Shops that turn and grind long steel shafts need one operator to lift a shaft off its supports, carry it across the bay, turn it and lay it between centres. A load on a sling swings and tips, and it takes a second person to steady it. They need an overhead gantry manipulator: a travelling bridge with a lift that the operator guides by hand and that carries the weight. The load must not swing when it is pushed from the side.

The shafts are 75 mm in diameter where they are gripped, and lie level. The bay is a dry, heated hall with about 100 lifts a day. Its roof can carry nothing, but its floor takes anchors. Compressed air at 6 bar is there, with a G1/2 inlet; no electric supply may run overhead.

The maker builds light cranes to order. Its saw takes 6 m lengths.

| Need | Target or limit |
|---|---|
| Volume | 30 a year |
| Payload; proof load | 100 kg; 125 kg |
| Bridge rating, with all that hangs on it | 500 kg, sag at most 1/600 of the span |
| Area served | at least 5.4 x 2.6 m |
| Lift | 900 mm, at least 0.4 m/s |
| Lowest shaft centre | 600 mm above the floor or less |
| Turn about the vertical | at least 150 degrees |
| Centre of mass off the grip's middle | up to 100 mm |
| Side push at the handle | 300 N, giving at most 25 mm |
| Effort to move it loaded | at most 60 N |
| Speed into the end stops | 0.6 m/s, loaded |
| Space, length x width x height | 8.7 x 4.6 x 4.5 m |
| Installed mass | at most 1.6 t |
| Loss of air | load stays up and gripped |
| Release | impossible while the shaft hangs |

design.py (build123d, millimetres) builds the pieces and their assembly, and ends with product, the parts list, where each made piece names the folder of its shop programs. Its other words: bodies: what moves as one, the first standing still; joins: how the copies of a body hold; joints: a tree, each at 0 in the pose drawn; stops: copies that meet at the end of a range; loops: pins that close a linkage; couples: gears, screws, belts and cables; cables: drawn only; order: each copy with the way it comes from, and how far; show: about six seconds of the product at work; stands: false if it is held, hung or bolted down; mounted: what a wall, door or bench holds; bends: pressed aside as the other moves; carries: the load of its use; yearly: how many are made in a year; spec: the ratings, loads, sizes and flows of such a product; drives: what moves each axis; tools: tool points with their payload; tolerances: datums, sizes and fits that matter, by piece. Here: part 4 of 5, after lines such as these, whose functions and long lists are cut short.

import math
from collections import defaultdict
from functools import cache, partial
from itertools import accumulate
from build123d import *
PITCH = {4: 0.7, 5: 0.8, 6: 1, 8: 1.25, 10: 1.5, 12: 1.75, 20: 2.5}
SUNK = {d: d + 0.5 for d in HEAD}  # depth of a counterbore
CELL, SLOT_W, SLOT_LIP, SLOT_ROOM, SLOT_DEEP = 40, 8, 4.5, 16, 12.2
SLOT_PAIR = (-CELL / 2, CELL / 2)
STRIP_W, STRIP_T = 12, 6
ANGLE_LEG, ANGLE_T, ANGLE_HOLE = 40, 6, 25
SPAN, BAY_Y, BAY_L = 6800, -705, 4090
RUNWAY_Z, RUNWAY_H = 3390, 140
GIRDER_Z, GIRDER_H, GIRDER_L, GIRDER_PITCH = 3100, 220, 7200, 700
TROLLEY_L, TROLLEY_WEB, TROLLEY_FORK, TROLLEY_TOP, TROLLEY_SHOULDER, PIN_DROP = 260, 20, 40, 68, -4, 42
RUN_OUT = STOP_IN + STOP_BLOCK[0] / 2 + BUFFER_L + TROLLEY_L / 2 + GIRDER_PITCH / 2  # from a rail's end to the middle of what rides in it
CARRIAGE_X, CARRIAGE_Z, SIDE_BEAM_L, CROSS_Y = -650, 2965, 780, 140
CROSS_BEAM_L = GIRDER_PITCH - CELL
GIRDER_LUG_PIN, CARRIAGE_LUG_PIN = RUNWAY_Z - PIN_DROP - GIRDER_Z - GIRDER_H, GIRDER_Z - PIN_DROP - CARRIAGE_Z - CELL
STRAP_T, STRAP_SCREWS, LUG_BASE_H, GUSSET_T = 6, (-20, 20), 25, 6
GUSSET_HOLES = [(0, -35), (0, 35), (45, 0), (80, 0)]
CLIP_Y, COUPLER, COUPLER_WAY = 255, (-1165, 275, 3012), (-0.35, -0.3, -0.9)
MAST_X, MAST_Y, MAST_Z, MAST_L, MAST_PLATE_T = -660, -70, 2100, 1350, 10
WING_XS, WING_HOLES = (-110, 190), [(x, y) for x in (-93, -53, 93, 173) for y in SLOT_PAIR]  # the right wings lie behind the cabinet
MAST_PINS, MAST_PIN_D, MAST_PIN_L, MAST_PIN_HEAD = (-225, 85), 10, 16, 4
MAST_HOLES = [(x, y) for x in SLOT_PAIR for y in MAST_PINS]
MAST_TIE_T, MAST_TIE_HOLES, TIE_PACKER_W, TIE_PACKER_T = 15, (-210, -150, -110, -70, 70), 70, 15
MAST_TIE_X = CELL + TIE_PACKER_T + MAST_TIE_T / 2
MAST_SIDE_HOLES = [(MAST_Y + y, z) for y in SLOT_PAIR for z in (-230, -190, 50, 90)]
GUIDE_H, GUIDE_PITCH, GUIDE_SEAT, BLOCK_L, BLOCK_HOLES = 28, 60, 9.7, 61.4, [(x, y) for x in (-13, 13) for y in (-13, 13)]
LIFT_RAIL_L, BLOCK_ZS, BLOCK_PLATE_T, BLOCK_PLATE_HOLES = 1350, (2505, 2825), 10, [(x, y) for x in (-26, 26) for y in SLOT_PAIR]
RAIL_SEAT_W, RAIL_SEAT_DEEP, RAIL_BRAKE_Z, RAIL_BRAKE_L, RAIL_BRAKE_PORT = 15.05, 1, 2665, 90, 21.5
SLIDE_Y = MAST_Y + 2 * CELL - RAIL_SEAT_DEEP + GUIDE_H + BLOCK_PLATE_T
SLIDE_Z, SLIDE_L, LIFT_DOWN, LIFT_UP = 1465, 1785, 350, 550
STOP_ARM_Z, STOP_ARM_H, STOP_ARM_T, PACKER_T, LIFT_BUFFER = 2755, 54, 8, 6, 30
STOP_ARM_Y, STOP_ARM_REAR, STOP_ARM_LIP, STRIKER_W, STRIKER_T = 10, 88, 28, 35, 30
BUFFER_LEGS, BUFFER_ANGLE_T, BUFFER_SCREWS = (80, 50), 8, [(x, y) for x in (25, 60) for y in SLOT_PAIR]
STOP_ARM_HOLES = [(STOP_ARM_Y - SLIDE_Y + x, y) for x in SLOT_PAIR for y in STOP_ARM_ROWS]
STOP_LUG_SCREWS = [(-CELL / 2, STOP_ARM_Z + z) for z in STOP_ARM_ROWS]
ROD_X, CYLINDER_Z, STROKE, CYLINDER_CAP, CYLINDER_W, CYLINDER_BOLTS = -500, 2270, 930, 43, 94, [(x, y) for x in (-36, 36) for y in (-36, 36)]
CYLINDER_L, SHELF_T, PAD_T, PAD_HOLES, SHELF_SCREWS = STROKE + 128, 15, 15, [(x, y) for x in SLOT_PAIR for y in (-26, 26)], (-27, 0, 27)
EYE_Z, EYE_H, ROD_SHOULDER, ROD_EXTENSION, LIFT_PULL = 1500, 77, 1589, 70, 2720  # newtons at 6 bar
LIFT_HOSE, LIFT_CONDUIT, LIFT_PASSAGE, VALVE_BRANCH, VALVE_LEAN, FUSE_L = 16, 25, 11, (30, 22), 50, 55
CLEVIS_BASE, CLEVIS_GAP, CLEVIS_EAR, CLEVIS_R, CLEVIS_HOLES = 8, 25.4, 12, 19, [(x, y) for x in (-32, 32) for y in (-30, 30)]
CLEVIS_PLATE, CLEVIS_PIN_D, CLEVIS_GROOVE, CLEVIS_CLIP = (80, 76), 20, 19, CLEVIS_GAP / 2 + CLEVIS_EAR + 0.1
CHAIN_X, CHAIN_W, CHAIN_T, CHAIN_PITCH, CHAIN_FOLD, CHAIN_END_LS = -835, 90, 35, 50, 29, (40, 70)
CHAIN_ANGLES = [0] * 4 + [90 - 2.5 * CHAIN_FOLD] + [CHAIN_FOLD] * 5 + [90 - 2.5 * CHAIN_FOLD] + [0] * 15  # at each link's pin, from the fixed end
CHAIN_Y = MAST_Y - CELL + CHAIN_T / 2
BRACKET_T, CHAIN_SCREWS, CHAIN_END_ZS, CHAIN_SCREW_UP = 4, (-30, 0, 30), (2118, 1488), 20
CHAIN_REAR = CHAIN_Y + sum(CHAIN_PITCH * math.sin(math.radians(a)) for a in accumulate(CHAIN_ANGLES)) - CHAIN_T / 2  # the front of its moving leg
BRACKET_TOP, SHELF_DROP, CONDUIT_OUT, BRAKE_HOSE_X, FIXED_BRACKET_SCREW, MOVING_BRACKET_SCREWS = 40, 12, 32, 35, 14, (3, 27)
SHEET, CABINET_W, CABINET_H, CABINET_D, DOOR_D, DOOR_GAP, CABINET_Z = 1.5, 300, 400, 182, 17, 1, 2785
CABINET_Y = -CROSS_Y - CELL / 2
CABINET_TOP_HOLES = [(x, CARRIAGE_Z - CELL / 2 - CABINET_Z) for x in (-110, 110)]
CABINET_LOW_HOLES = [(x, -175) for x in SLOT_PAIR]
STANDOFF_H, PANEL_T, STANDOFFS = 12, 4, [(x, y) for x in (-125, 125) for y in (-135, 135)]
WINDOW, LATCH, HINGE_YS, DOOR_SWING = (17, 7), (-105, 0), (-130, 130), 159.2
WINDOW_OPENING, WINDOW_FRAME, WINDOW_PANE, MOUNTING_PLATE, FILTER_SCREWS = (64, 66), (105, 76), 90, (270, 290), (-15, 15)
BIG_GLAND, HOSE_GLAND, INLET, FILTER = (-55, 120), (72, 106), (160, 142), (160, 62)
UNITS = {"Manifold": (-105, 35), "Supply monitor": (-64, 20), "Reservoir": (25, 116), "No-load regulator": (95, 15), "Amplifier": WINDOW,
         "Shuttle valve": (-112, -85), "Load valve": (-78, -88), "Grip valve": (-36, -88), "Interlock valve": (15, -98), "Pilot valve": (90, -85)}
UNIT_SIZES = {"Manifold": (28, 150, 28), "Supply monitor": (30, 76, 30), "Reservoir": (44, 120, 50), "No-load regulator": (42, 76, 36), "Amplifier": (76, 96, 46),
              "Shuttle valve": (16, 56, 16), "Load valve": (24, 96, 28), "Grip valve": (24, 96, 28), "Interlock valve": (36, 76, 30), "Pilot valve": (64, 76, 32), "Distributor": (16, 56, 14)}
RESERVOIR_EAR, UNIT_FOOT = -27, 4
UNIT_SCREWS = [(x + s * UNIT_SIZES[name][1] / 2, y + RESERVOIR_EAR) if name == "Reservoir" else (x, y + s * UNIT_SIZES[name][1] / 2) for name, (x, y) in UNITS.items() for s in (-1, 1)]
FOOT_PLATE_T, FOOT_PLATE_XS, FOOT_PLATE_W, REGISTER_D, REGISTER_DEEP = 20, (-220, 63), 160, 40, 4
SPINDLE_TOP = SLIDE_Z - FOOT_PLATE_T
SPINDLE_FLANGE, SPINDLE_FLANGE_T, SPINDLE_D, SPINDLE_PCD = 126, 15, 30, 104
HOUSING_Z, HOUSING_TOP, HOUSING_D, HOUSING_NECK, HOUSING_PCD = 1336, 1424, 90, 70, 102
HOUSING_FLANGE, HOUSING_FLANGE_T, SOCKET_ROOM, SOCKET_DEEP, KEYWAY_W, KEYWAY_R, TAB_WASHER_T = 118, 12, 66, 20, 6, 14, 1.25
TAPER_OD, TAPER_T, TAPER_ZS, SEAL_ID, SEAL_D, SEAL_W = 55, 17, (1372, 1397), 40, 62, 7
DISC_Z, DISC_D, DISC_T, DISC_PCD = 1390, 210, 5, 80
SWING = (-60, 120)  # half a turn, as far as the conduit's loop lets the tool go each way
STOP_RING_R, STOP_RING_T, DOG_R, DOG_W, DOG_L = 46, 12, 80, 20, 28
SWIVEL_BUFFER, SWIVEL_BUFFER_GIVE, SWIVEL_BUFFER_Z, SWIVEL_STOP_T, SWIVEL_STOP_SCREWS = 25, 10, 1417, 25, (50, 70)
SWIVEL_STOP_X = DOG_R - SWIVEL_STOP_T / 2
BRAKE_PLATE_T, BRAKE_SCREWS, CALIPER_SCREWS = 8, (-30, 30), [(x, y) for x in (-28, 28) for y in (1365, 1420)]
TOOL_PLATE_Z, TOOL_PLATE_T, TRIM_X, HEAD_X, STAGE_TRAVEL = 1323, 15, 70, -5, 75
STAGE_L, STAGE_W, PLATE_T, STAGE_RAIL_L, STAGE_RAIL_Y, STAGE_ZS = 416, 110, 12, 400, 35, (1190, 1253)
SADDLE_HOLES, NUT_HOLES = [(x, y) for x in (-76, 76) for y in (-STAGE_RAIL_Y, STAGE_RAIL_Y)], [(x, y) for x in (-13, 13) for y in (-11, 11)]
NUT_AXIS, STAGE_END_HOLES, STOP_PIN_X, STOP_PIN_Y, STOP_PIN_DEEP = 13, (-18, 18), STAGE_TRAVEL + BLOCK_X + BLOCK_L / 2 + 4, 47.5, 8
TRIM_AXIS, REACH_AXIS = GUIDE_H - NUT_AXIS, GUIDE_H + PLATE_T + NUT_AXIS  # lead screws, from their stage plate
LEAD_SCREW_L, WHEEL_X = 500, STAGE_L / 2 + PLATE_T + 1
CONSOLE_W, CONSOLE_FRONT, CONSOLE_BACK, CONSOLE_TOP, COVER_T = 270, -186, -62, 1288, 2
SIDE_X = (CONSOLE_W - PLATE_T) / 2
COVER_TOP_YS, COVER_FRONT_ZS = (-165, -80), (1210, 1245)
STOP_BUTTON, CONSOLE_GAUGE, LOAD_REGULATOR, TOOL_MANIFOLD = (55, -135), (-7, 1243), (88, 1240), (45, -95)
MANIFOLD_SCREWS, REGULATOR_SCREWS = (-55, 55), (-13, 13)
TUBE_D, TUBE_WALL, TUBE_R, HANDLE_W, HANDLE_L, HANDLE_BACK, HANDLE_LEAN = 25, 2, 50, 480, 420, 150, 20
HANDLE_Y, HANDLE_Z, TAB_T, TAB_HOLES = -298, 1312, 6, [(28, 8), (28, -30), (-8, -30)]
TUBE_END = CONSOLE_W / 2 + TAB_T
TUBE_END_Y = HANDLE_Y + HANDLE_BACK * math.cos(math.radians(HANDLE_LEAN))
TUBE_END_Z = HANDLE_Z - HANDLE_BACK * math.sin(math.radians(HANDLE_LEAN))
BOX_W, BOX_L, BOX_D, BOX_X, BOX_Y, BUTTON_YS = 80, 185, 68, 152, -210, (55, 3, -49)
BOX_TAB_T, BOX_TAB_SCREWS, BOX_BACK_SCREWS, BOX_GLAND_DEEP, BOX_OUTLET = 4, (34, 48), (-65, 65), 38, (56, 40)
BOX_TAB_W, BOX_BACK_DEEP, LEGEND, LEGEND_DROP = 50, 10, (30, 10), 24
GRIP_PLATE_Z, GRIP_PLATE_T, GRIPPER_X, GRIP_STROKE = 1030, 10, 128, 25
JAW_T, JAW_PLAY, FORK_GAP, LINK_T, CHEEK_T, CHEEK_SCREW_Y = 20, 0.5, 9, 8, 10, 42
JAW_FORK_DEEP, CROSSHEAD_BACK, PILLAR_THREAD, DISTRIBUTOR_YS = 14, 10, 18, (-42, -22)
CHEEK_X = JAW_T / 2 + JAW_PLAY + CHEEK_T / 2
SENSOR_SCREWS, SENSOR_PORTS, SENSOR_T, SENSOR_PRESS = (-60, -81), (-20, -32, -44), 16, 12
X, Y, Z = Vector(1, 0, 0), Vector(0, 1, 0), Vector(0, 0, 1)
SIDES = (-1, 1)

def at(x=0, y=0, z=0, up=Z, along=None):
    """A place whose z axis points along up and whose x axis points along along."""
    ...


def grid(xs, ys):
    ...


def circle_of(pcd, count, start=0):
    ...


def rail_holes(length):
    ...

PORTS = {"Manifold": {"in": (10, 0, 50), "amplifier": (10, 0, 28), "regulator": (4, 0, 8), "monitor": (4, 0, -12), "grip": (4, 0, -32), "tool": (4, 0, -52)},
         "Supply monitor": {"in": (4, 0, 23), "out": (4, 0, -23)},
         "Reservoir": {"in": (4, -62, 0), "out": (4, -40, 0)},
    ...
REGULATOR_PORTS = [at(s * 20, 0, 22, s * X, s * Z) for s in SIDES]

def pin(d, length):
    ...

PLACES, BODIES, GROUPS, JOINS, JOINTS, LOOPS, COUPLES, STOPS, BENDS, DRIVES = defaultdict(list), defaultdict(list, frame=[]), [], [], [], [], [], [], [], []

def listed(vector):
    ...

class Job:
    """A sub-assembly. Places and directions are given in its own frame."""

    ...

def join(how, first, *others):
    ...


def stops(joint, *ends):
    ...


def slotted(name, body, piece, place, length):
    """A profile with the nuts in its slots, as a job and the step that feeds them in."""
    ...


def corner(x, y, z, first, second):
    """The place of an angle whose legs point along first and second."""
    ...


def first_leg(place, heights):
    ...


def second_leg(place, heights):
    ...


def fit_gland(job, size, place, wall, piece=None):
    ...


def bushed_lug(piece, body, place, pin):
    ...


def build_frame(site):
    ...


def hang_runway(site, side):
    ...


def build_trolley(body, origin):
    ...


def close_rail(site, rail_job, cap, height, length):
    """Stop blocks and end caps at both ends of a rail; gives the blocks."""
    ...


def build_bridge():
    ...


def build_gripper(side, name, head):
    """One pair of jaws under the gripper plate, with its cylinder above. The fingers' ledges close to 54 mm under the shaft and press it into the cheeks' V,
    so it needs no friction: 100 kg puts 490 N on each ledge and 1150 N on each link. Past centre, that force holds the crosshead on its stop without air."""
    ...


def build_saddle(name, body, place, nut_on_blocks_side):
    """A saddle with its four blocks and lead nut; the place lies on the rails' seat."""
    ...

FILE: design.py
def finish_stage(job, name, seat, plate, saddle, axis, wheels, moved, sense):
    """Stop pins, lead screw, end plates and handwheels of a stage whose saddle is on its rails."""
    job.body, wheel = "tool", f"{name} wheel"
    pins = job.each(pin(8, 18), [seat * at(s * STOP_PIN_X, STOP_PIN_Y, -STOP_PIN_DEEP) for s in SIDES], 12)
    job.path(Plane(seat).z_dir * 11, Plane(seat).y_dir * 30)
    join("press", plate, *pins)
    screw = job.put("Lead screw", seat * at(0, 0, axis, X), X, 360, wheel)
    for s in SIDES:
        end = Job(f"{name} end {s}", "tool", job.origin * seat * at(s * STAGE_L / 2, 0, 0, s * X, s * Y))
        join("press", end.put(f"{name.capitalize()} end", at()), end.put("Flanged bush", at(0, axis, 0, -Z), -Z, 15))
        job.add(end, s * X, 50)
        job.screws(5, 25, [seat * at(s * (STAGE_L / 2 + PLATE_T), 2 * y, -PLATE_T / 2, s * X) for y in STAGE_END_HOLES])
    for s in wheels:
        place, length = seat * at(s * WHEEL_X, 0, axis, s * X, s * Y), LEAD_SCREW_L / 2 - WHEEL_X + 0.5
        job.each("Handwheel", [place], 35, body=wheel)
        job.each("Wheel washer", [place * Pos(0, 0, length)], 10, body=wheel)
        job.screws(5, 12, [place * Pos(0, 0, length + 2)], body=wheel)
    limits = [-STAGE_TRAVEL - moved, STAGE_TRAVEL - moved]
    ratio = -sense * PITCH[12] / 360
    job.joint(wheel, "hinge", "tool", wheel, (seat * Pos(0, 0, axis)).position, X, sorted(value / ratio for value in limits))
    COUPLES.append({"follows": name, "drive": wheel, "ratio": ratio, "between": [saddle.nut, screw]})
    stops(name, *zip(limits, pins[::sense], saddle.blocks[1::2][::sense]))
    return limits

def build_box(piece, place, heads):
    box = Job(piece.lower(), "tool", place)
    shell = box.put(piece, at())
    for head, y in zip(heads, BUTTON_YS):
        box.put(head, at(0, y, 0, -Z, -X), -Z, 20)
        box.put("Panel valve", at(0, y, SHEET), Z, 75)
        join("glue", shell, box.put("Legend plate", at(0, y - LEGEND_DROP, 0, -Z), -Z, 20))
    return box


def build_tool(origin):
    """All that hangs under the tool plate; it slides on to the trim saddle's blocks."""
    tool = Job("tool", "tool", origin * Pos(TRIM_X, 0, 0))
    seats = at(0, 0, STAGE_ZS[1] + PLATE_T), at(0, 0, STAGE_ZS[0] - PLATE_T, -Z)
    tool.seats, tool.plates = seats, [tool.put("Stage plate", seats[0])]
    tool.each("Side plate", [at(s * SIDE_X - PLATE_T / 2, 0, STAGE_ZS[0], X) for s in SIDES])
    tool.steps[-1]["from"] = tool.way(-Z)
    tool.plates.append(tool.put("Stage plate", seats[1], -Z))
    for seat in seats:
        tool.screws(6, 16, [seat * at(s * SIDE_X, y, -SUNK[6]) for s in SIDES for y in STAGE_END_HOLES])
        tool.each("Stage rail", [seat * at(0, s * STAGE_RAIL_Y, 0) for s in SIDES], 30)
        tool.screws(4, 20, [seat * at(x, s * STAGE_RAIL_Y, GUIDE_SEAT) for x in rail_holes(STAGE_RAIL_L) for s in SIDES])

    console = Job("console", "tool", tool.origin)
    front = lambda x, z, out=0: at(x, CONSOLE_FRONT - COVER_T - out, z, -Y)
    join("glue", console.put("Console cover", at(0, 0, CONSOLE_TOP)), console.put("Legend plate", front(CONSOLE_GAUGE[0], CONSOLE_GAUGE[1] + 35), -Y, 20))
    console.put("Tool manifold", at(*TOOL_MANIFOLD, CONSOLE_TOP, -Z), -Z)
    console.screws(4, 10, [at(TOOL_MANIFOLD[0] + x, TOOL_MANIFOLD[1], CONSOLE_TOP + COVER_T) for x in MANIFOLD_SCREWS], "Button screw")
    console.put("Gauge", front(*CONSOLE_GAUGE), -Y, 20)
    console.also("Gauge dial", front(*CONSOLE_GAUGE, 23))
    console.put("Gauge fitting", at(CONSOLE_GAUGE[0], CONSOLE_FRONT, CONSOLE_GAUGE[1], Y), Y, 15)
    console.put("Load regulator", front(*LOAD_REGULATOR), -Y)
    console.also("Load dial", front(*LOAD_REGULATOR, 61))
    console.screws(4, 10, [at(LOAD_REGULATOR[0] + x, CONSOLE_FRONT, LOAD_REGULATOR[1], Y) for x in REGULATOR_SCREWS], "Button screw")
    console.put("Stop button", at(*STOP_BUTTON, CONSOLE_TOP + COVER_T), Z, 20)
    console.put("Panel valve", at(*STOP_BUTTON, CONSOLE_TOP, -Z, -Y), -Z, 60)
    tool.add(console, Z, 110)
    tool.screws(4, 10, [at(x, y, CONSOLE_TOP + COVER_T) for x, y in grid((-SIDE_X, SIDE_X), COVER_TOP_YS)] + [front(x, z) for x, z in grid((-SIDE_X, SIDE_X), COVER_FRONT_ZS)], "Button screw")
    tool.each("Regulator elbow", [front(*LOAD_REGULATOR) * port for port in REGULATOR_PORTS], 12)

    leaning = at(0, HANDLE_Y, HANDLE_Z) * Rot(90 - HANDLE_LEAN, 0, 0)
    handle = Job("handlebar", "tool", tool.origin)
    bar = handle.put("Handlebar", leaning)
    for s in SIDES:
        join("weld", bar, handle.put("Handle tab", at(s * (TUBE_END - TAB_T / 2) - TAB_T / 2, TUBE_END_Y, TUBE_END_Z, X), -s * X, 20))
        join("weld", bar, handle.put("Box tab", leaning * at(s * (BOX_X + BOX_W / 2), BOX_Y, -TUBE_D / 2, -Z, s * X), -Plane(leaning).z_dir, 20))
    tool.add(handle, Z, 450)
    tool.screws(6, 16, [at(s * TUBE_END, TUBE_END_Y + y, TUBE_END_Z + z, s * X) for s in SIDES for y, z in TAB_HOLES])
    tool.boxes = []
    for s, piece, heads in ((-1, "Left box", ["Push button"] * 3), (1, "Right box", ["Selector", "Push button", "Push button"])):
        place = leaning * at(s * BOX_X, BOX_Y, 0, -Z, -X)
        box = build_box(piece, tool.origin * place, heads)
        if s < 0:
            fit_gland(box, "Large", at(0, BOX_L / 2, BOX_GLAND_DEEP, Y), SHEET)
            box.path(-Y * 11, Z * 60)
            box.each("Large grommet", [at(-BOX_W / 2, *BOX_OUTLET, -X)], 10)
        else:
            box.each("Grommet", [at(0, BOX_L / 2, BOX_GLAND_DEEP, Y)], 10)
        tool.add(box, Plane(leaning).z_dir, 100)
        tool.boxes.append(box)
        screws = [place * at(-s * (BOX_W / 2 + BOX_TAB_T), 0, z, -s * X, Y) for z in BOX_TAB_SCREWS]
        tool.screws(5, 12, screws)
        tool.each("Nut M5", [screw * at(0, 0, -BOX_TAB_T - SHEET, -Z) for screw in screws], 9)
        tool.put("Box back", place * at(0, 0, BOX_D, -Z, -X), Plane(place).z_dir, 25)
        tool.each("Tapping screw", [place * at(u * BOX_W / 2, y, BOX_D - BOX_BACK_DEEP, u * X) for u in SIDES for y in BOX_BACK_SCREWS], 12)

    head = Job("gripper head", "head", origin * Pos(HEAD_X, 0, 0))
    head.put("Gripper plate", at(0, 0, GRIP_PLATE_Z))
    build_gripper(-1, "left grip", head)
    build_gripper(1, "right grip", head)
    forks = [at(0, y, GRIP_PLATE_Z + GRIP_PLATE_T, along=Y) for y in DISTRIBUTOR_YS]
    head.each("Distributor", forks)
    head.screws(4, 12, [fork * Pos(0, s * UNIT_SIZES["Distributor"][1] / 2, UNIT_FOOT) for fork in forks for s in SIDES])
    sensor = at(CHEEK_X + CHEEK_T / 2 - GRIPPER_X, 0, GRIP_PLATE_Z, X)
    head.put("Part sensor", sensor, X, 20)
    head.screws(4, 25, [sensor * Pos(0, y, SENSOR_T) for y in SENSOR_SCREWS])
    head.each("Pillar", [at(x, y, GRIP_PLATE_Z + GRIP_PLATE_T) for x, y in SADDLE_HOLES])
    head.screws(8, 25, [at(x, y, GRIP_PLATE_Z, -Z) for x, y in SADDLE_HOLES])
    saddle = build_saddle("reach saddle", "head", head.origin * seats[1], False)
    head.add(saddle, Z)
    head.screws(8, 25, [seats[1] * at(x, y, GUIDE_H, -Z) for x, y in SADDLE_HOLES])
    tool.add(head, -X, 320)
    limits = finish_stage(tool, "reach", seats[1], tool.plates[1], saddle, REACH_AXIS, SIDES, HEAD_X - TRIM_X, 1)
    head.joint("reach", "slide", "tool", "head", (0, 0, STAGE_ZS[0]), X, limits)
    return tool


def build_swivel(slide):
    """Spindle, housing, brake and tool, under the foot plate."""
    axis = at(ROD_X, SLIDE_Y, 0)
    slide.put("Spindle", axis * at(0, 0, SPINDLE_TOP), -Z)
    slide.screws(8, 20, [axis * at(x, y, SPINDLE_TOP - SPINDLE_FLANGE_T + SUNK[8], -Z) for x, y in circle_of(SPINDLE_PCD, 6, 30)])
    xs = (-SWIVEL_STOP_X, SWIVEL_STOP_X)
    noses = [slide.put("Swivel stop", axis * at(x - SWIVEL_STOP_T / 2, 0, SPINDLE_TOP, X), -Z) for x in xs]
    slide.screws(8, 35, [axis * at(x, y, SLIDE_Z) for x, y in grid(xs, SWIVEL_STOP_SCREWS)])
    buffers = slide.each("Swivel buffer", [axis * at(x, DOG_W / 2 + SWIVEL_BUFFER - SWIVEL_BUFFER_GIVE, SWIVEL_BUFFER_Z, -Y) for x in xs], 25)
    swivel = Job("swivel", "swivel", axis)
    housing = swivel.put("Swivel housing", at(0, 0, HOUSING_Z))
    swivel.put("Brake disc", at(0, 0, DISC_Z), Z)
    stop = Job("stop ring", "swivel", axis * at(0, 0, DISC_Z + DISC_T) * Rot(0, 0, -SWING[1]))
    collar, dog = stop.put("Stop ring", at()), stop.put("Stop dog", at(DOG_R - DOG_L / 2, 0, STOP_RING_T), Z)
    join("weld", collar, dog)
    swivel.add(stop, Z, 60)
    swivel.screws(5, 25, [at(x, y, DISC_Z + DISC_T + STOP_RING_T) for x, y in circle_of(DISC_PCD, 6, 30)])
    for z, way in zip(TAPER_ZS, (-Z, Z)):
        join("press", housing, swivel.put("Taper outer ring", at(0, 0, z, way), way))
        swivel.also("Taper inner ring", at(0, 0, z, way), body="slide")
        if way.Z < 0:
            swivel.put("Bearing spacer", at(0, 0, z), Z, body="slide")
    join("press", housing, swivel.put("Shaft seal", at(0, 0, HOUSING_TOP - SEAL_W), Z, 20))
    slide.add(swivel, -Z)
    slide.put("Tab washer", axis * at(0, 0, TAPER_ZS[0] - TAPER_T, -Z), -Z, 30)
    slide.put("Spindle nut", axis * at(0, 0, TAPER_ZS[0] - TAPER_T - TAB_WASHER_T, -Z), -Z, 30)
    swivel.joint("swivel", "hinge", "slide", "swivel", (0, 0, DISC_Z), Z, list(SWING))
    stops("swivel", *[(end, collar, nose) for end, nose in zip(SWING, noses)])
    BENDS.extend([pad, part] for pad in buffers for part in (dog, collar))

    brake = Job("brake", "slide", axis * Pos(FOOT_PLATE_XS[0], 0, 0))
    middle = SLIDE_Z - FOOT_PLATE_T / 2
    brake.put("Brake plate", at(-BRAKE_PLATE_T, 0, middle, X))
    brake.put("Caliper", at(0, 0, DISC_Z + DISC_T / 2), X)
    brake.screws(6, 16, [at(-BRAKE_PLATE_T, y, z, -X) for y, z in CALIPER_SCREWS])
    slide.add(brake, -X, 150)
    slide.screws(8, 20, [brake.origin * at(-BRAKE_PLATE_T, y, middle, -X) for y in BRAKE_SCREWS])

    slide.body = "swivel"
    slide.put("Tool plate", axis * at(0, 0, TOOL_PLATE_Z), -Z)
    slide.screws(8, 16, [axis * at(x, y, TOOL_PLATE_Z + SUNK[8], -Z) for x, y in circle_of(HOUSING_PCD, 6)])
    seat = axis * at(0, 0, STAGE_ZS[1] + PLATE_T)
    slide.each("Saddle spacer", [axis * at(x, y, TOOL_PLATE_Z, -Z) for x, y in SADDLE_HOLES])
    saddle = build_saddle("trim saddle", "swivel", seat, True)
    slide.add(saddle, -Z)
    slide.screws(8, 55, [seat * at(x, y, GUIDE_H, -Z) for x, y in SADDLE_HOLES])
    slide.each("Lock nut M8", [axis * at(x, y, TOOL_PLATE_Z + TOOL_PLATE_T) for x, y in SADDLE_HOLES], 11)
    tool = build_tool(axis)
    slide.add(tool, X, 420)
    limits = finish_stage(slide, "trim", tool.origin * tool.seats[0], tool.plates[0], saddle, TRIM_AXIS, [-1], TRIM_X, -1)
    swivel.joint("trim", "slide", "swivel", "tool", (0, 0, STAGE_ZS[1]), X, limits)
    slide.body = "slide"
    return tool


def build_runner(piece, z):
    """Two guide blocks or rail brakes on their plate."""
    pair = Job(f"runner {z}", "slide", at(MAST_X, MAST_Y + CELL - RAIL_SEAT_DEEP, z, Y, Z))
    pair.put("Block plate", at(0, 0, GUIDE_H))
    pair.each(piece, [at(0, y, 0) for y in SLOT_PAIR], 30, -1)
    pair.screws(4, 10, [at(u, y + v, GUIDE_H + BLOCK_PLATE_T - SUNK[4]) for y in SLOT_PAIR for u, v in BLOCK_HOLES])
    return pair


def build_slide():
    slide, nuts = slotted("slide", "slide", "Slide", at(MAST_X, SLIDE_Y, SLIDE_Z), SLIDE_L)
    slide.nuts = nuts
    slide.put("Foot plate", at(ROD_X, SLIDE_Y, SPINDLE_TOP), -Z)
    slide.screws(8, 30, [at(MAST_X + x, SLIDE_Y + y, SPINDLE_TOP + SUNK[8], -Z) for x, y in grid(SLOT_PAIR, SLOT_PAIR)])
    for s in SIDES:
        place = corner(MAST_X, SLIDE_Y + s * CELL, SLIDE_Z, Z, s * Y)
        slide.put("Corner angle", place, s * Y)
        slide.screws(8, 20, second_leg(place, SLOT_PAIR))
        slide.slot_screws(nuts, ANGLE_T, first_leg(place, SLOT_PAIR))
    slide.put("Clevis", at(ROD_X, SLIDE_Y, SLIDE_Z), Z)
    slide.screws(6, 20, [at(ROD_X + x, SLIDE_Y + y, SLIDE_Z + CLEVIS_BASE) for x, y in CLEVIS_HOLES])
    slide.tool = build_swivel(slide)
    return slide


def build_cabinet():
    cabinet = Job("cabinet", "carriage", at(MAST_X, CABINET_Y, CABINET_Z, -Y))
    w, h, seam, face = CABINET_W / 2, CABINET_H / 2, CABINET_D + DOOR_GAP / 2, CABINET_D + DOOR_GAP + DOOR_D
    shell = cabinet.put("Cabinet", at())
    join("weld", shell, *cabinet.each("Hinge pin half", [at(w + 5, y, seam, Y) for y in HINGE_YS], 20))
    cabinet.steps[-1]["from"] = cabinet.way(X)
    join("press", shell, *cabinet.each("Standoff", [at(x, y, 0) for x, y in STANDOFFS], 20, -1))
    plate = Job("air panel", "carriage", cabinet.origin * Pos(0, 0, STANDOFF_H + PANEL_T))
    plate.put("Mounting plate", at(0, 0, -PANEL_T))
    for name, (x, y) in UNITS.items():
        plate.put(name, at(x, y, 0), Z)
    plate.screws(4, 8, [at(x, y, UNIT_FOOT) for x, y in UNIT_SCREWS])
    plate.put("Gauge", at(*WINDOW, 140), Z, 20)
    plate.also("Gauge dial", at(*WINDOW, 163))
    cabinet.add(plate)
    cabinet.path(X * 8 + Z, Z * 220)
    cabinet.screws(4, 10, [at(x, y, STANDOFF_H + PANEL_T) for x, y in STANDOFFS])
    fit_gland(cabinet, "Large", at(BIG_GLAND[0], -h, BIG_GLAND[1], -Y), SHEET)
    fit_gland(cabinet, "Large", at(HOSE_GLAND[0], -h, HOSE_GLAND[1], -Y), SHEET, "Hose gland")
    cabinet.put("Grommet", at(-w, *INLET, -X), -X, 10)
    place = at(-w, *FILTER, -X, Z)
    cabinet.put("Filter head", place, -X)
    cabinet.also("Filter bowl", place * at(0, -25, 33, Y))
    cabinet.also("Filter dial", place * at(0, 0, 67))
    cabinet.screws(5, 10, [place * at(x, 0, -SHEET, -Z) for x in FILTER_SCREWS])
    cabinet.path(X * 35, Z * 160)

    door = Job("door", "door", cabinet.origin * Pos(0, 0, face))
    leaf = door.put("Door", at(0, 0, 0, -Z, -X))
    join("weld", leaf, *door.each("Hinge cap half", [at(w + 5, y, seam - face, Y) for y in HINGE_YS], 20))
    door.steps[-1]["from"] = door.way(X)
    join("glue", leaf, door.put("Window frame", at(*WINDOW, 0), Z), door.put("Window pane", at(*WINDOW, -SHEET, -Z), -Z))
    door.put("Latch body", at(*LATCH, 0), Z)
    door.also("Latch handle", at(*LATCH, 0), body="latch")
    door.put("Latch nut", at(*LATCH, -SHEET, -Z), -Z, 30)
    door.put("Latch cam", at(*LATCH, CABINET_D - SHEET - 3 - face), -Z, 20, "latch")
    door.screws(6, 10, [at(*LATCH, CABINET_D - SHEET - 3 - face, -Z)], "Button screw", "latch")
    door.joint("latch", "hinge", "door", "latch", (*LATCH, 0), Z, [0, 90])
    cabinet.joint("door", "hinge", "carriage", "door", (w + 5, 0, seam), Y, [0, DOOR_SWING], after={"latch": 90}, lifts_off=True)
    return cabinet, door


def lay_chain(job):
    place, before = at(CHAIN_X, CHAIN_Y, CHAIN_END_ZS[0]), "carriage"
    job.put("Fixed chain end", place, -X, 120)
    place *= Pos(0, 0, CHAIN_END_LS[0])
    for k, angle in enumerate(CHAIN_ANGLES, 1):
        link = f"chain link {k}"
        job.put("Chain link", place * Rot(-angle, 0, 0), body=link)
        job.steps[-1]["in_place"] = "opened"  # its cheeks spring open over the pins of the link before
        job.joint(link, "hinge", before, link, place.position, -X, [-angle - 1, CHAIN_FOLD + 1 - angle], limp=True)
        place, before = place * Rot(-angle, 0, 0) * Pos(0, 0, CHAIN_PITCH), link
    job.put("Moving chain end", place, body="slide")
    job.steps[-1]["in_place"] = "opened"
    LOOPS.append({"between": [before, "slide"], "at": listed(place.position), "axis": listed(X)})


def build_carriage():
    inner, left = CROSS_Y - CELL / 2, CARRIAGE_X - CROSS_BEAM_L / 2
    fitting, beams, nuts = Job("", "carriage"), {}, {}
    for s, plate in zip(SIDES, ("Mast plate", "Back plate")):
        beams[s], nuts[s] = beam, _ = slotted(f"cross beam {s}", "carriage", "Cross beam", at(left, s * CROSS_Y, CARRIAGE_Z, X), CROSS_BEAM_L)
        beam.plate = beam.put(plate, at(MAST_X, s * (inner - MAST_PLATE_T / 2) + MAST_PLATE_T / 2, CARRIAGE_Z, -Y), -s * Y)
        beam.slot_screws(nuts[s], MAST_PLATE_T, [at(MAST_X + x, s * (inner - MAST_PLATE_T), CARRIAGE_Z + z, -s * Y) for x, z in WING_HOLES])

    mast, mast_nuts = slotted("mast", "carriage", "Mast", at(MAST_X, MAST_Y, MAST_Z), MAST_L)
    seats = [at(MAST_X + x, MAST_Y + CELL - RAIL_SEAT_DEEP, MAST_Z + LIFT_RAIL_L / 2, Y, Z) for x in SLOT_PAIR]
    for seat in seats:
        mast.also("Rail nut strip", seat * Pos(0, 0, RAIL_SEAT_DEEP - SLOT_LIP - STRIP_T), mast_nuts)
    mast.each("Lift rail", seats)
    mast.screws(4, 20, [seat * Pos(x, 0, GUIDE_SEAT) for seat in seats for x in rail_holes(LIFT_RAIL_L)])
    buffers = []
    for s, travel in zip(SIDES, (LIFT_DOWN, LIFT_UP)):
        z = STOP_ARM_Z + s * (STOP_ARM_H / 2 + travel + LIFT_BUFFER)
        place = corner(MAST_X - CELL, MAST_Y, z, s * Z, -X)
        mast.put("Buffer angle", place, -X)
        mast.slot_screws(mast_nuts, BUFFER_ANGLE_T, [place * at(x, BUFFER_ANGLE_T, z, Y, X) for x, z in BUFFER_SCREWS])
        buffers += mast.each("Lift buffer", [at(MAST_X - CELL - ANGLE_HOLE, MAST_Y, z, -s * Z)], 20)
    for z in (CYLINDER_Z - SHELF_T, CYLINDER_Z + CYLINDER_L):
        pad = at(MAST_X + CELL + PAD_T, MAST_Y, z + SHELF_T / 2, -X, -Y)
        bracket = Job(f"cylinder bracket {z}", "carriage")
        bracket.put("Cylinder shelf", at(ROD_X, SLIDE_Y, z))
        bracket.put("Cylinder pad", pad, -X)
        bracket.screws(8, 25, [pad * at(x, 0, PAD_T - SUNK[8]) for x in SHELF_SCREWS])
        if z > CYLINDER_Z:
            cylinder = mast.put("Lift cylinder", at(ROD_X, SLIDE_Y, CYLINDER_Z), Z, 780)
            rod = mast.also("Lift rod", at(ROD_X, SLIDE_Y, ROD_SHOULDER), body="slide")
            DRIVES.append({"joint": "lift", "by": [cylinder, rod], "rated": LIFT_PULL, "peak": LIFT_PULL, "speed": 500, "brake": True})  # two rail brakes, beside the blocking valve
        mast.add(bracket, Z)
        mast.slot_screws(mast_nuts, PAD_T, [pad * at(x, y, 0, -Z, Y) for x, y in PAD_HOLES])
    mast.screws(10, 30, [at(ROD_X + x, SLIDE_Y + y, z, up) for x, y in CYLINDER_BOLTS for z, up in ((CYLINDER_Z - SHELF_T, -Z), (CYLINDER_Z + CYLINDER_L + SHELF_T, Z))])
    valve = at(ROD_X + CYLINDER_W / 2, SLIDE_Y, CYLINDER_Z + CYLINDER_CAP / 2, X) * Rot(0, 0, VALVE_LEAN)
    mast.put("Blocking valve", valve, X, 20)
    mast.each("Air fuse", [valve * at(0, *VALVE_BRANCH, Y)], 20)
    mast.put("Silencer", at(ROD_X + CYLINDER_W / 2, SLIDE_Y, CYLINDER_Z + CYLINDER_L - CYLINDER_CAP / 2, X), X, 20)
    mast.put("Rod nut", at(ROD_X, SLIDE_Y, EYE_Z + EYE_H), -Z, 45, "slide")
    mast.put("Rod eye", at(ROD_X, SLIDE_Y, EYE_Z), -Z, 45, "slide")

    sides = {}
    for s in SIDES:
        x = CARRIAGE_X + s * GIRDER_PITCH / 2
        sides[s], side_nuts = beam, _ = slotted(f"side beam {s}", "carriage", "Side beam", at(x, -SIDE_BEAM_L / 2, CARRIAGE_Z, Y), SIDE_BEAM_L)
        beam.caps = beam.each("Profile cap", [at(x, e * SIDE_BEAM_L / 2, CARRIAGE_Z, e * Y) for e in SIDES], 20)
        join("press", beam.copy, *beam.caps)
        for e in SIDES:
            y = e * GIRDER_PITCH / 2
            beam.add(bushed_lug("Carriage lug", "carriage", at(x, y, CARRIAGE_Z + CELL), CARRIAGE_LUG_PIN), Z, 60)
            straps = [at(x + u * CELL / 2, y, CARRIAGE_Z, u * X, u * Y) for u in SIDES]
            beam.each("Strap", straps)
            beam.slot_screws(side_nuts, STRAP_T, [strap * Pos(0, z, STRAP_T) for strap in straps for z in SLOT_PAIR])
            beam.screws(8, 20, [strap * Pos(u, CELL + LUG_BASE_H / 2, STRAP_T) for strap in straps for u in STRAP_SCREWS])
            gusset = at(x, e * CROSS_Y, CARRIAGE_Z - CELL, -Z, -s * X)
            fitting.put("Carriage gusset", gusset, -Z)
            fitting.slot_screws(side_nuts, GUSSET_T, [gusset * at(u, v, GUSSET_T, along=Y) for u, v in GUSSET_HOLES[:2]])
            fitting.slot_screws(nuts[e], GUSSET_T, [gusset * at(u, v, GUSSET_T) for u, v in GUSSET_HOLES[2:]])
            place = corner(x - s * CELL / 2, e * (CROSS_Y + CELL / 2), CARRIAGE_Z, e * Y, -s * X)
            fitting.put("Corner angle", place, Z, 90)
            fitting.slot_screws(side_nuts, ANGLE_T, first_leg(place, SLOT_PAIR))
            fitting.slot_screws(nuts[e], ANGLE_T, second_leg(place, SLOT_PAIR))
        if s < 0:
            clip = at(x, CLIP_Y, CARRIAGE_Z + CELL, along=Y)
            beam.put("Hose clip", clip, Z)
            beam.slot_screws(side_nuts, 3, [clip * Pos(0, 0, 3)])

    front = Job("", "carriage")
    front.slot_screws(mast_nuts, MAST_PLATE_T, [at(MAST_X + x, -inner, CARRIAGE_Z + z, -Y, Z) for x, z in MAST_HOLES])
    for pin_copy in front.each("Mast pin", [at(MAST_X, -inner, CARRIAGE_Z + z, -Y) for z in MAST_PINS], 30):
        join("press", pin_copy, mast.copy, beams[-1].plate)
    mast_side = at(MAST_X + CELL, 0, CARRIAGE_Z, X)
    front.put("Mast tie packer", mast_side, Y, 250)
    front.put("Mast tie", mast_side * Pos(0, 0, TIE_PACKER_T), Y, 250)
    tie_screws = lambda s: [at(MAST_X + MAST_TIE_X, s * inner, CARRIAGE_Z + z, s * Y) for z in MAST_TIE_HOLES]
    front.screws(8, 25, tie_screws(-1))
    front.slot_screws(mast_nuts, TIE_PACKER_T + MAST_TIE_T, [mast_side * at(y, z, TIE_PACKER_T + MAST_TIE_T, along=Y) for y, z in MAST_SIDE_HOLES])

    slide, end_stop, last = build_slide(), Job("", "slide"), Job("", "slide")
    last.put("Clevis pin", at(ROD_X, SLIDE_Y, EYE_Z, Y), -Y, 70)
    last.each("Circlip 20", [at(ROD_X, SLIDE_Y + s * (CLEVIS_CLIP + 0.05), EYE_Z, s * Y) for s in SIDES], 10)
    arm = at(MAST_X - CELL, STOP_ARM_Y, STOP_ARM_Z, -X, -Y)
    end_stop.put("Packer", arm, -X)
    stop = Job("stop arm", "slide", arm * Pos(0, 0, PACKER_T))
    arm_copy, striker = stop.put("Stop arm", at()), stop.put("Striker", at(STOP_ARM_Y - MAST_Y, 0, STOP_ARM_T), Z)
    join("weld", arm_copy, striker, stop.put("Stop arm lip", at(STOP_ARM_T / 2 - STOP_ARM_REAR, 0, STOP_ARM_T), Z))
    join("weld", arm_copy, stop.put("Stop arm lug", at(STOP_ARM_Y - SLIDE_Y + CELL, 0, 0, X, -Z), -Z))
    end_stop.add(stop, -X, 60)
    end_stop.slot_screws(slide.nuts, PACKER_T + STOP_ARM_T, [arm * at(x, y, PACKER_T + STOP_ARM_T, along=Y) for x, y in STOP_ARM_HOLES])
    last.joint("lift", "slide", "carriage", "slide", (MAST_X, MAST_Y + CELL, BLOCK_ZS[0]), Z, [-LIFT_DOWN, LIFT_UP])
    stops("lift", (-LIFT_DOWN, striker, buffers[0]), (LIFT_UP, striker, buffers[1]))

    fixed, moving = at(CHAIN_X, MAST_Y - CELL, CHAIN_END_ZS[0], -Y), at(CHAIN_X, CHAIN_REAR, CHAIN_END_ZS[1], -Y)
    bracket = Job("moving chain bracket", "slide", moving)
    rib = at(MAST_X - CELL - CHAIN_X - BRACKET_T, (sum(MOVING_BRACKET_SCREWS) - BRACKET_T) / 2, BRACKET_T, Y, -X)
    join("weld", bracket.put("Moving chain bracket", at()), bracket.put("Bracket rib", rib, Z))
    last.add(bracket, -X, 60)
    last.slot_screws(slide.nuts, BRACKET_T, [at(MAST_X - CELL - BRACKET_T, SLIDE_Y + CELL / 2, CHAIN_END_ZS[1] + z, -X, Z) for z in MOVING_BRACKET_SCREWS])
    fit_gland(last, "Large", moving * at(0, -SHELF_DROP - 2 * BRACKET_T, -CONDUIT_OUT, -Y), BRACKET_T)
    fit_gland(last, "Small", moving * at(BRAKE_HOSE_X, -SHELF_DROP - 2 * BRACKET_T, 8 - CONDUIT_OUT, -Y, Z), BRACKET_T)
    last.body = "carriage"
    last.put("Fixed chain bracket", fixed, -Y)
    last.slot_screws(mast_nuts, BRACKET_T, [fixed * at(MAST_X - CHAIN_X + x, FIXED_BRACKET_SCREW, BRACKET_T, along=Y) for x in SLOT_PAIR])
    fit_gland(last, "Large", fixed * at(0, -SHELF_DROP - 2 * BRACKET_T, -CONDUIT_OUT, -Y), BRACKET_T)
    lay_chain(last)
    for place, body in ((fixed, "carriage"), (moving, "slide")):
        last.screws(6, 16, [place * at(x, CHAIN_SCREW_UP, BRACKET_T) for x in CHAIN_SCREWS], body=body)
        last.each("Lock nut M6", [place * at(x, CHAIN_SCREW_UP, -5, -Z) for x in CHAIN_SCREWS], 50, body=body)

    cabinet, door = build_cabinet()
    last.each("Cabinet spacer", [cabinet.origin * at(x, y, 0, -Z) for x, y in CABINET_LOW_HOLES], 30, -1)
    last.add(cabinet, -Y, 250)
    last.each("Large washer M8", [cabinet.origin * at(x, y, SHEET) for x, y in CABINET_TOP_HOLES + CABINET_LOW_HOLES], 10)
    last.slot_screws(nuts[-1], SHEET + 2, [cabinet.origin * at(x, y, SHEET + 2) for x, y in CABINET_TOP_HOLES])
    last.slot_screws(mast_nuts, SHEET + 2 + MAST_Y - CELL - CABINET_Y, [cabinet.origin * at(x, y, SHEET + 2, along=Y) for x, y in CABINET_LOW_HOLES])
    stops("door", (DOOR_SWING, "Door-1", sides[1].caps[0]))
    last.add(door)
    last.path(Z * 32, -Y * 60)
    last.put("Air coupler", at(*COUPLER, Vector(COUPLER_WAY), Y.cross(Vector(COUPLER_WAY)) * -1), -X, body="coupler")
    last.joint("coupler", "ball", "carriage", "coupler", COUPLER, Vector(COUPLER_WAY).normalized(), slack=True)  # it dangles on the end of its hose

    carriage = Job("carriage", "carriage")
    carriage.add(mast)
    carriage.add(beams[-1], -Y)
    carriage.steps += front.steps
    runners = {BLOCK_ZS[0]: "Lift block", RAIL_BRAKE_Z: "Rail brake", BLOCK_ZS[1]: "Lift block"}
    for z, piece in runners.items():
        carriage.add(build_runner(piece, z), Z, MAST_Z + MAST_L + 80 - z)
    carriage.add(slide, -Z, SLIDE_L)
    carriage.steps += end_stop.steps
    behind = [at(MAST_X + x, SLIDE_Y + CELL, z + u, Y) for z in runners for u, x in BLOCK_PLATE_HOLES]
    behind += [at(MAST_X + x, SLIDE_Y + CELL, z, Y) for x, z in STOP_LUG_SCREWS]
    carriage.each("Large washer M8", behind, 10, body="slide")
    carriage.screws(8, 90, [place * Pos(0, 0, 2) for place in behind], body="slide")
    carriage.add(beams[1], Y)
    carriage.screws(8, 25, tie_screws(1))
    for s in SIDES:
        carriage.add(sides[s], s * X)
    carriage.steps += fitting.steps
    carriage.steps += last.steps
    carriage.cabinet, carriage.tool = cabinet, slide.tool
    return carriage


def build_all():
    site = Job("site", "frame")
    build_frame(site)
    runways = [hang_runway(site, side) for side in SIDES]
    bridge_trolleys = [build_trolley("bridge", at(s * SPAN / 2, e * GIRDER_PITCH / 2, RUNWAY_Z, along=Y)) for e in SIDES for s in SIDES]
    for trolley in bridge_trolleys:
        site.add(trolley, Y, BAY_Y + BAY_L / 2 + GIRDER_PITCH)
    blocks = [close_rail(site, runway, "Runway cap", RUNWAY_H, BAY_L) for runway in runways][0]
    limits = [BAY_Y - BAY_L / 2 + RUN_OUT, BAY_Y + BAY_L / 2 - RUN_OUT]
    site.joint("bridge", "slide", "frame", "bridge", (SPAN / 2, 0, RUNWAY_Z), Y, limits)
    stops("bridge", (limits[0], bridge_trolleys[0].buffers[0], blocks[0]), (limits[1], bridge_trolleys[2].buffers[1], blocks[1]))

    bridge, girders = build_bridge()
    trolleys = [build_trolley("carriage", at(CARRIAGE_X + s * GIRDER_PITCH / 2, e * GIRDER_PITCH / 2, GIRDER_Z)) for s in SIDES for e in SIDES]
    for trolley in trolleys:
        bridge.add(trolley, X, GIRDER_L / 2 - CARRIAGE_X + GIRDER_PITCH)
    blocks = [close_rail(bridge, girder, "Girder cap", GIRDER_H, GIRDER_L) for girder in girders.values()][0]
    limits = [RUN_OUT - GIRDER_L / 2 - CARRIAGE_X, GIRDER_L / 2 - RUN_OUT - CARRIAGE_X]
    site.joint("carriage", "slide", "bridge", "carriage", (CARRIAGE_X, 0, GIRDER_Z), X, limits)
    stops("carriage", (limits[0], trolleys[0].buffers[0], blocks[0]), (limits[1], trolleys[2].buffers[1], blocks[1]))

    carriage = build_carriage()
    for job, hung_on in ((bridge, bridge_trolleys), (carriage, trolleys)):
        site.body = job.name
        site.add(job, -Z, 500)
        site.each("Suspension pin", [trolley.origin * at(0, -TROLLEY_FORK / 2, -PIN_DROP, -Y) for trolley in hung_on])
        tails = [trolley.origin * at(0, TROLLEY_FORK / 2, -PIN_DROP, Y) for trolley in hung_on]
        site.each("Washer M10", tails, 20)
        site.each("Lock nut M10", [tail * Pos(0, 0, 2) for tail in tails], 20)
    return site, carriage


SITE, CARRIAGE = build_all()

# ---------------------------------------------------------------- air hoses and safety ropes

# The control is all air, with no electric supply and no board
#   Supply rail, 6 bar, 700 l/min: the shop's hose on the inlet coupler, blue 10 mm hose, filter regulator, manifold with check valve. It feeds the
#   amplifier, both regulators, the grip valve and the supply monitor.
#   Run rail, 6 bar: supply monitor, stop button, tool manifold. It feeds the buttons and the part sensor, and holds the rail brakes and the blocking
#   valve open. The stop button vents it, and so does the monitor under 4.5 bar, while the lift still has its pressure: the blocking valve shuts the
#   cylinder, the rail brakes hold 1100 N either way, the swivel brake closes, and the jaws stay locked.
#   Lift cylinder, 1.2 bar empty and 3.4 bar loaded, 600 l/min at full speed: amplifier, pilot valve, 16 x 12 hose, air fuse, blocking valve. The line
#   costs 0.1 bar, 45 N at the handlebar, at 500 mm/s. The air fuse shuts if the hose bursts.
#   Amplifier pilot: the load valve passes the no-load or the load regulator's pressure through the reservoir, which fills in a second and empties at once.
#   The valve stays where it was last put. Part sensor, both jaw sensors and selector, in series, set it to load. Only air on the jaws' opening line or
#   from the part sensor's empty port resets it, through the shuttle valve; a knocked selector or a lost signal changes nothing.
#   Grip cylinders, 6 bar: grip valve, two distributors, four elbows. One button in each box, in series, closes them.
#   Release: a second pair of buttons shifts the pilot valve, which vents the lift through its throttle at 150 mm/s at most, and feeds the interlock valve.
#   That opens the jaws only once the lift is within 0.1 bar of the no-load pressure, when something else carries the shaft.
#   Swivel brake, 6 bar: the left box's third button releases it through the large conduit and the small one to the caliper.
CABLES, BLACK, BLUE = [], "black rubber", "#2a3fb0 plastic"


def cable(d, finish, *runs):
    CABLES.append({"d": d, "finish": finish, "through": sum(runs, [])})


def via(job, *rows, body=None):
    """Points with the hose's direction at each."""
    return [[body or job.body, job.point(*point), job.way(Vector(way).normalized())] for point, way in rows]


def laid(job, r, *corners, body=None):
    """Straight runs between corners, with bends of radius r."""
    corners = [Vector(corner) for corner in corners]
    ways = [(b - a).normalized() for a, b in zip(corners, corners[1:])]
    rows = [(corners[0], ways[0])]
    for middle, before, after in zip(corners[1:], ways, ways[1:]):
        back = r * math.tan(math.radians(before.get_angle(after) / 2))
        rows += [(middle - before * back, before), (middle + after * back, after)]
    return via(job, *rows, (corners[-1], ways[-1]), body=body)


def pipe_cabinet(cabinet):
    def riser(unit, port, z):
        _, x, y = PORTS[unit][port]
        return [(UNITS[unit][0] + x, UNITS[unit][1] + y, height) for height in (STANDOFF_H + PANEL_T + UNIT_SIZES[unit][2] + 3, z)]

    # Each tube: its two ports, its height over the cabinet's back, and the corners that it goes round
    for start, end, z, *corners in ((("Manifold", "amplifier"), ("Amplifier", "in"), 110),
                                    (("Manifold", "regulator"), ("No-load regulator", "in"), 125),
                                    (("Manifold", "monitor"), ("Supply monitor", "in"), 75),
                                    (("Manifold", "grip"), ("Grip valve", "in"), 75),
                                    (("No-load regulator", "out"), ("Load valve", "no load"), 85, (45, -42), (-55, -42)),
                                    (("No-load regulator", "out twin"), ("Interlock valve", "no load"), 78),
                                    (("Load valve", "out"), ("Reservoir", "in"), 95, (-45, -20)),
                                    (("Reservoir", "out"), ("Amplifier", "pilot"), 95),
                                    (("Amplifier", "out"), ("Pilot valve", "in"), 125),
                                    (("Pilot valve", "gauge"), ("Interlock valve", "lift"), 75),
                                    (("Interlock valve", "in twin"), ("Pilot valve", "pilot"), 72),
                                    (("Interlock valve", "out"), ("Grip valve", "release"), 75),
                                    (("Grip valve", "opening twin"), ("Shuttle valve", "jaws open"), 72, (-78, -81)),
                                    (("Shuttle valve", "out"), ("Load valve", "reset"), 72)):
        d = PORTS[start[0]][start[1]][0]
        cable(d, BLUE, laid(cabinet, 3 * d, *riser(*start, z), *[(*p, z) for p in corners], *riser(*end, z)[::-1]))
    floor, (x0, z0), (x1, z1) = -CABINET_H / 2 - 12, BIG_GLAND, HOSE_GLAND
    lines = [("Manifold", "tool"), ("Load valve", "set"), ("Shuttle valve", "no part"), ("Supply monitor", "out"), ("Load valve", "load"), ("Grip valve", "closing"),
             ("Amplifier", "gauge"), ("Grip valve", "opening"), ("Grip valve", "grip"), ("Interlock valve", "in")]
    for line, (dx, dz) in zip(lines, grid((-6.9, -2.3, 2.3, 6.9), (4.6, 0, -4.6))):
        cable(4, BLUE, laid(cabinet, 16, *riser(*line, z0 + dz), (x0 + dx, -165, z0 + dz), (x0 + dx, floor, z0 + dz)))
    cable(LIFT_HOSE, BLUE, laid(cabinet, 3 * LIFT_HOSE, *riser("Pilot valve", "out", z1), (x1, floor, z1)))
    cable(4, BLUE, laid(cabinet, 14, (x0 + 6.9, floor, z0 - 4.6), (x0 + 6.9, -172, z0 - 4.6), (x1 - 10, -172, z1), (x1 - 10, floor, z1)))  # the blocking valve's pilot
    x, y = -CABINET_W / 2 - 33, FILTER[0]
    cable(10, BLUE, laid(cabinet, 33, (x, y, FILTER[1] + 28), (x, *INLET), (UNITS["Manifold"][0], *INLET), *riser("Manifold", "in", INLET[1])[::-1]))


def pipe_mast(carriage):
    floor, clip_z = CABINET_Z - CABINET_H / 2, CARRIAGE_Z + CELL + 9
    inlet = (MAST_X - CABINET_W / 2 - 33, CABINET_Y - FILTER[1] + 34)
    cable(10, BLUE, laid(carriage, 38, (*inlet, CABINET_Z + FILTER[0] + 12), (*inlet, clip_z + 12), (-900, CLIP_Y + 16, clip_z), (-1050, CLIP_Y + 16, clip_z),
                         Vector(COUPLER) - Vector(COUPLER_WAY) * 46, COUPLER), via(carriage, (Vector(COUPLER) + Vector(COUPLER_WAY) * 8, COUPLER_WAY), body="coupler"))
    fixed = (CHAIN_X, MAST_Y - CELL + CONDUIT_OUT, CHAIN_END_ZS[0] - SHELF_DROP - 2 * BRACKET_T)
    moving = (CHAIN_X, CHAIN_REAR + CONDUIT_OUT, CHAIN_END_ZS[1] - SHELF_DROP - 2 * BRACKET_T)
    cable(30, BLACK, via(carriage, ((MAST_X + BIG_GLAND[0], CABINET_Y - BIG_GLAND[1], floor - 12), -Z), ((-720, -272, 2350), (-0.02, 0.04, -1)), ((-738, -241, 2110), (-0.15, 0.25, -1)),
                         ((-787, -159, 1975), (-0.5, 0.85, 0)), ((*fixed[:2], fixed[2] - 30), Z), ((*fixed[:2], fixed[2] - 12), Z)))
    valve, outlet = Job("", "carriage", PLACES["Blocking valve"][0]), (MAST_X + HOSE_GLAND[0], CABINET_Y - HOSE_GLAND[1])
    fuse = [(PLACES["Air fuse"][0] * Pos(0, 0, FUSE_L + z)).position for z in (36, -8)]
    cable(LIFT_CONDUIT, BLACK, laid(carriage, 3 * LIFT_CONDUIT, (*outlet, floor - 12), (*outlet, 2495), (-312, -135, 2415), *fuse))
    cable(4, BLACK, via(valve, ((0, 7, 45), Y), ((0, 100, 42), Y), ((0, 135, 45), (0, 1, 0.4))))
    links = [via(Job("", f"chain link {k}", place), ((0, 0, CHAIN_PITCH / 2), Z)) for k, place in enumerate(PLACES["Chain link"], 1)]
    cable(16, BLUE, via(carriage, ((fixed[0], fixed[1] - 3, fixed[2] - 8), Z)), *links, via(carriage, ((moving[0], moving[1] - 3, moving[2] - 8), -Z), body="slide"))
    caliper = Job("", "slide", PLACES["Caliper"][0])
    hole = caliper.origin.inverse() * Pos(CHAIN_X + BRAKE_HOSE_X, moving[1] - 8, moving[2] - 12)
    cable(18, BLACK, laid(caliper, 54, hole.position, (hole.position.X, hole.position.Y, -4), (-10, 55, -4), (11, 55, -4)))
    ends = [(CHAIN_X + 9.8, moving[1]), (CHAIN_X + BRAKE_HOSE_X, moving[1] - 8)]
    cable(4, BLUE, laid(carriage, 12, (*ends[0], moving[2]), *[(*end, moving[2] + 30) for end in ends], (*ends[1], moving[2]), body="slide"))  # the brake's line, from conduit to conduit
    cable(5, BLACK, via(caliper, ((14, -47, 23), -Z), ((45, -62, -32), X), ((76, -36, 23), Z)))
    port_y, port_z = MAST_Y + CELL - RAIL_SEAT_DEEP + RAIL_BRAKE_PORT, RAIL_BRAKE_L / 2 + 3
    for s, x in zip(SIDES, SLOT_PAIR):  # the run rail goes up a slot of the slide, through both rail brakes and down again
        lane = 2.1 * s
        slot, beside, low, high = (MAST_X + CELL - 8 + lane, SLIDE_Y - CELL / 2), MAST_X + CELL + 6 + lane, moving[2] + 22 - lane, RAIL_BRAKE_Z - 92 + lane
        start = (CHAIN_X + lane, moving[1] + 8)
        cable(4, BLACK, laid(carriage, 12, (*start, moving[2]), (*start, low), (beside, start[1], low), (beside, slot[1], low), (*slot, low + 50), (*slot, high - 50 - 2 * lane),
                             (beside, slot[1], high - 28 - 2 * lane), (beside, port_y, high), (MAST_X + x, port_y, high), (MAST_X + x, port_y, RAIL_BRAKE_Z - port_z), body="slide"))
    over = [(MAST_X + x, port_y, RAIL_BRAKE_Z + port_z + z) for x, z in zip(sorted(2 * SLOT_PAIR), (0, 28, 28, 0))]
    cable(4, BLACK, laid(carriage, 16, *over, body="slide"))
    box = carriage.tool.boxes[0]
    cable(30, BLACK, via(carriage, ((*moving[:2], moving[2] - 12), -Z), ((*moving[:2], moving[2] - 32), -Z), ((-822, 149, 1145), (0.05, -0.1, -1)), ((-820, 35, 1050), (0.05, -1, 0)), body="slide"),
          via(carriage, ((-813, -76, 1145), (0.2, -0.25, 1)), ((-748, -111, 1232), (0.65, -0.6, 0.4)), ((-665, -165, 1248), (0.75, -0.65, 0.1)), body="tool"),
          via(box, ((0, BOX_L / 2 + 30, BOX_GLAND_DEEP), -Y), ((0, BOX_L / 2 + 12, BOX_GLAND_DEEP), -Y)))
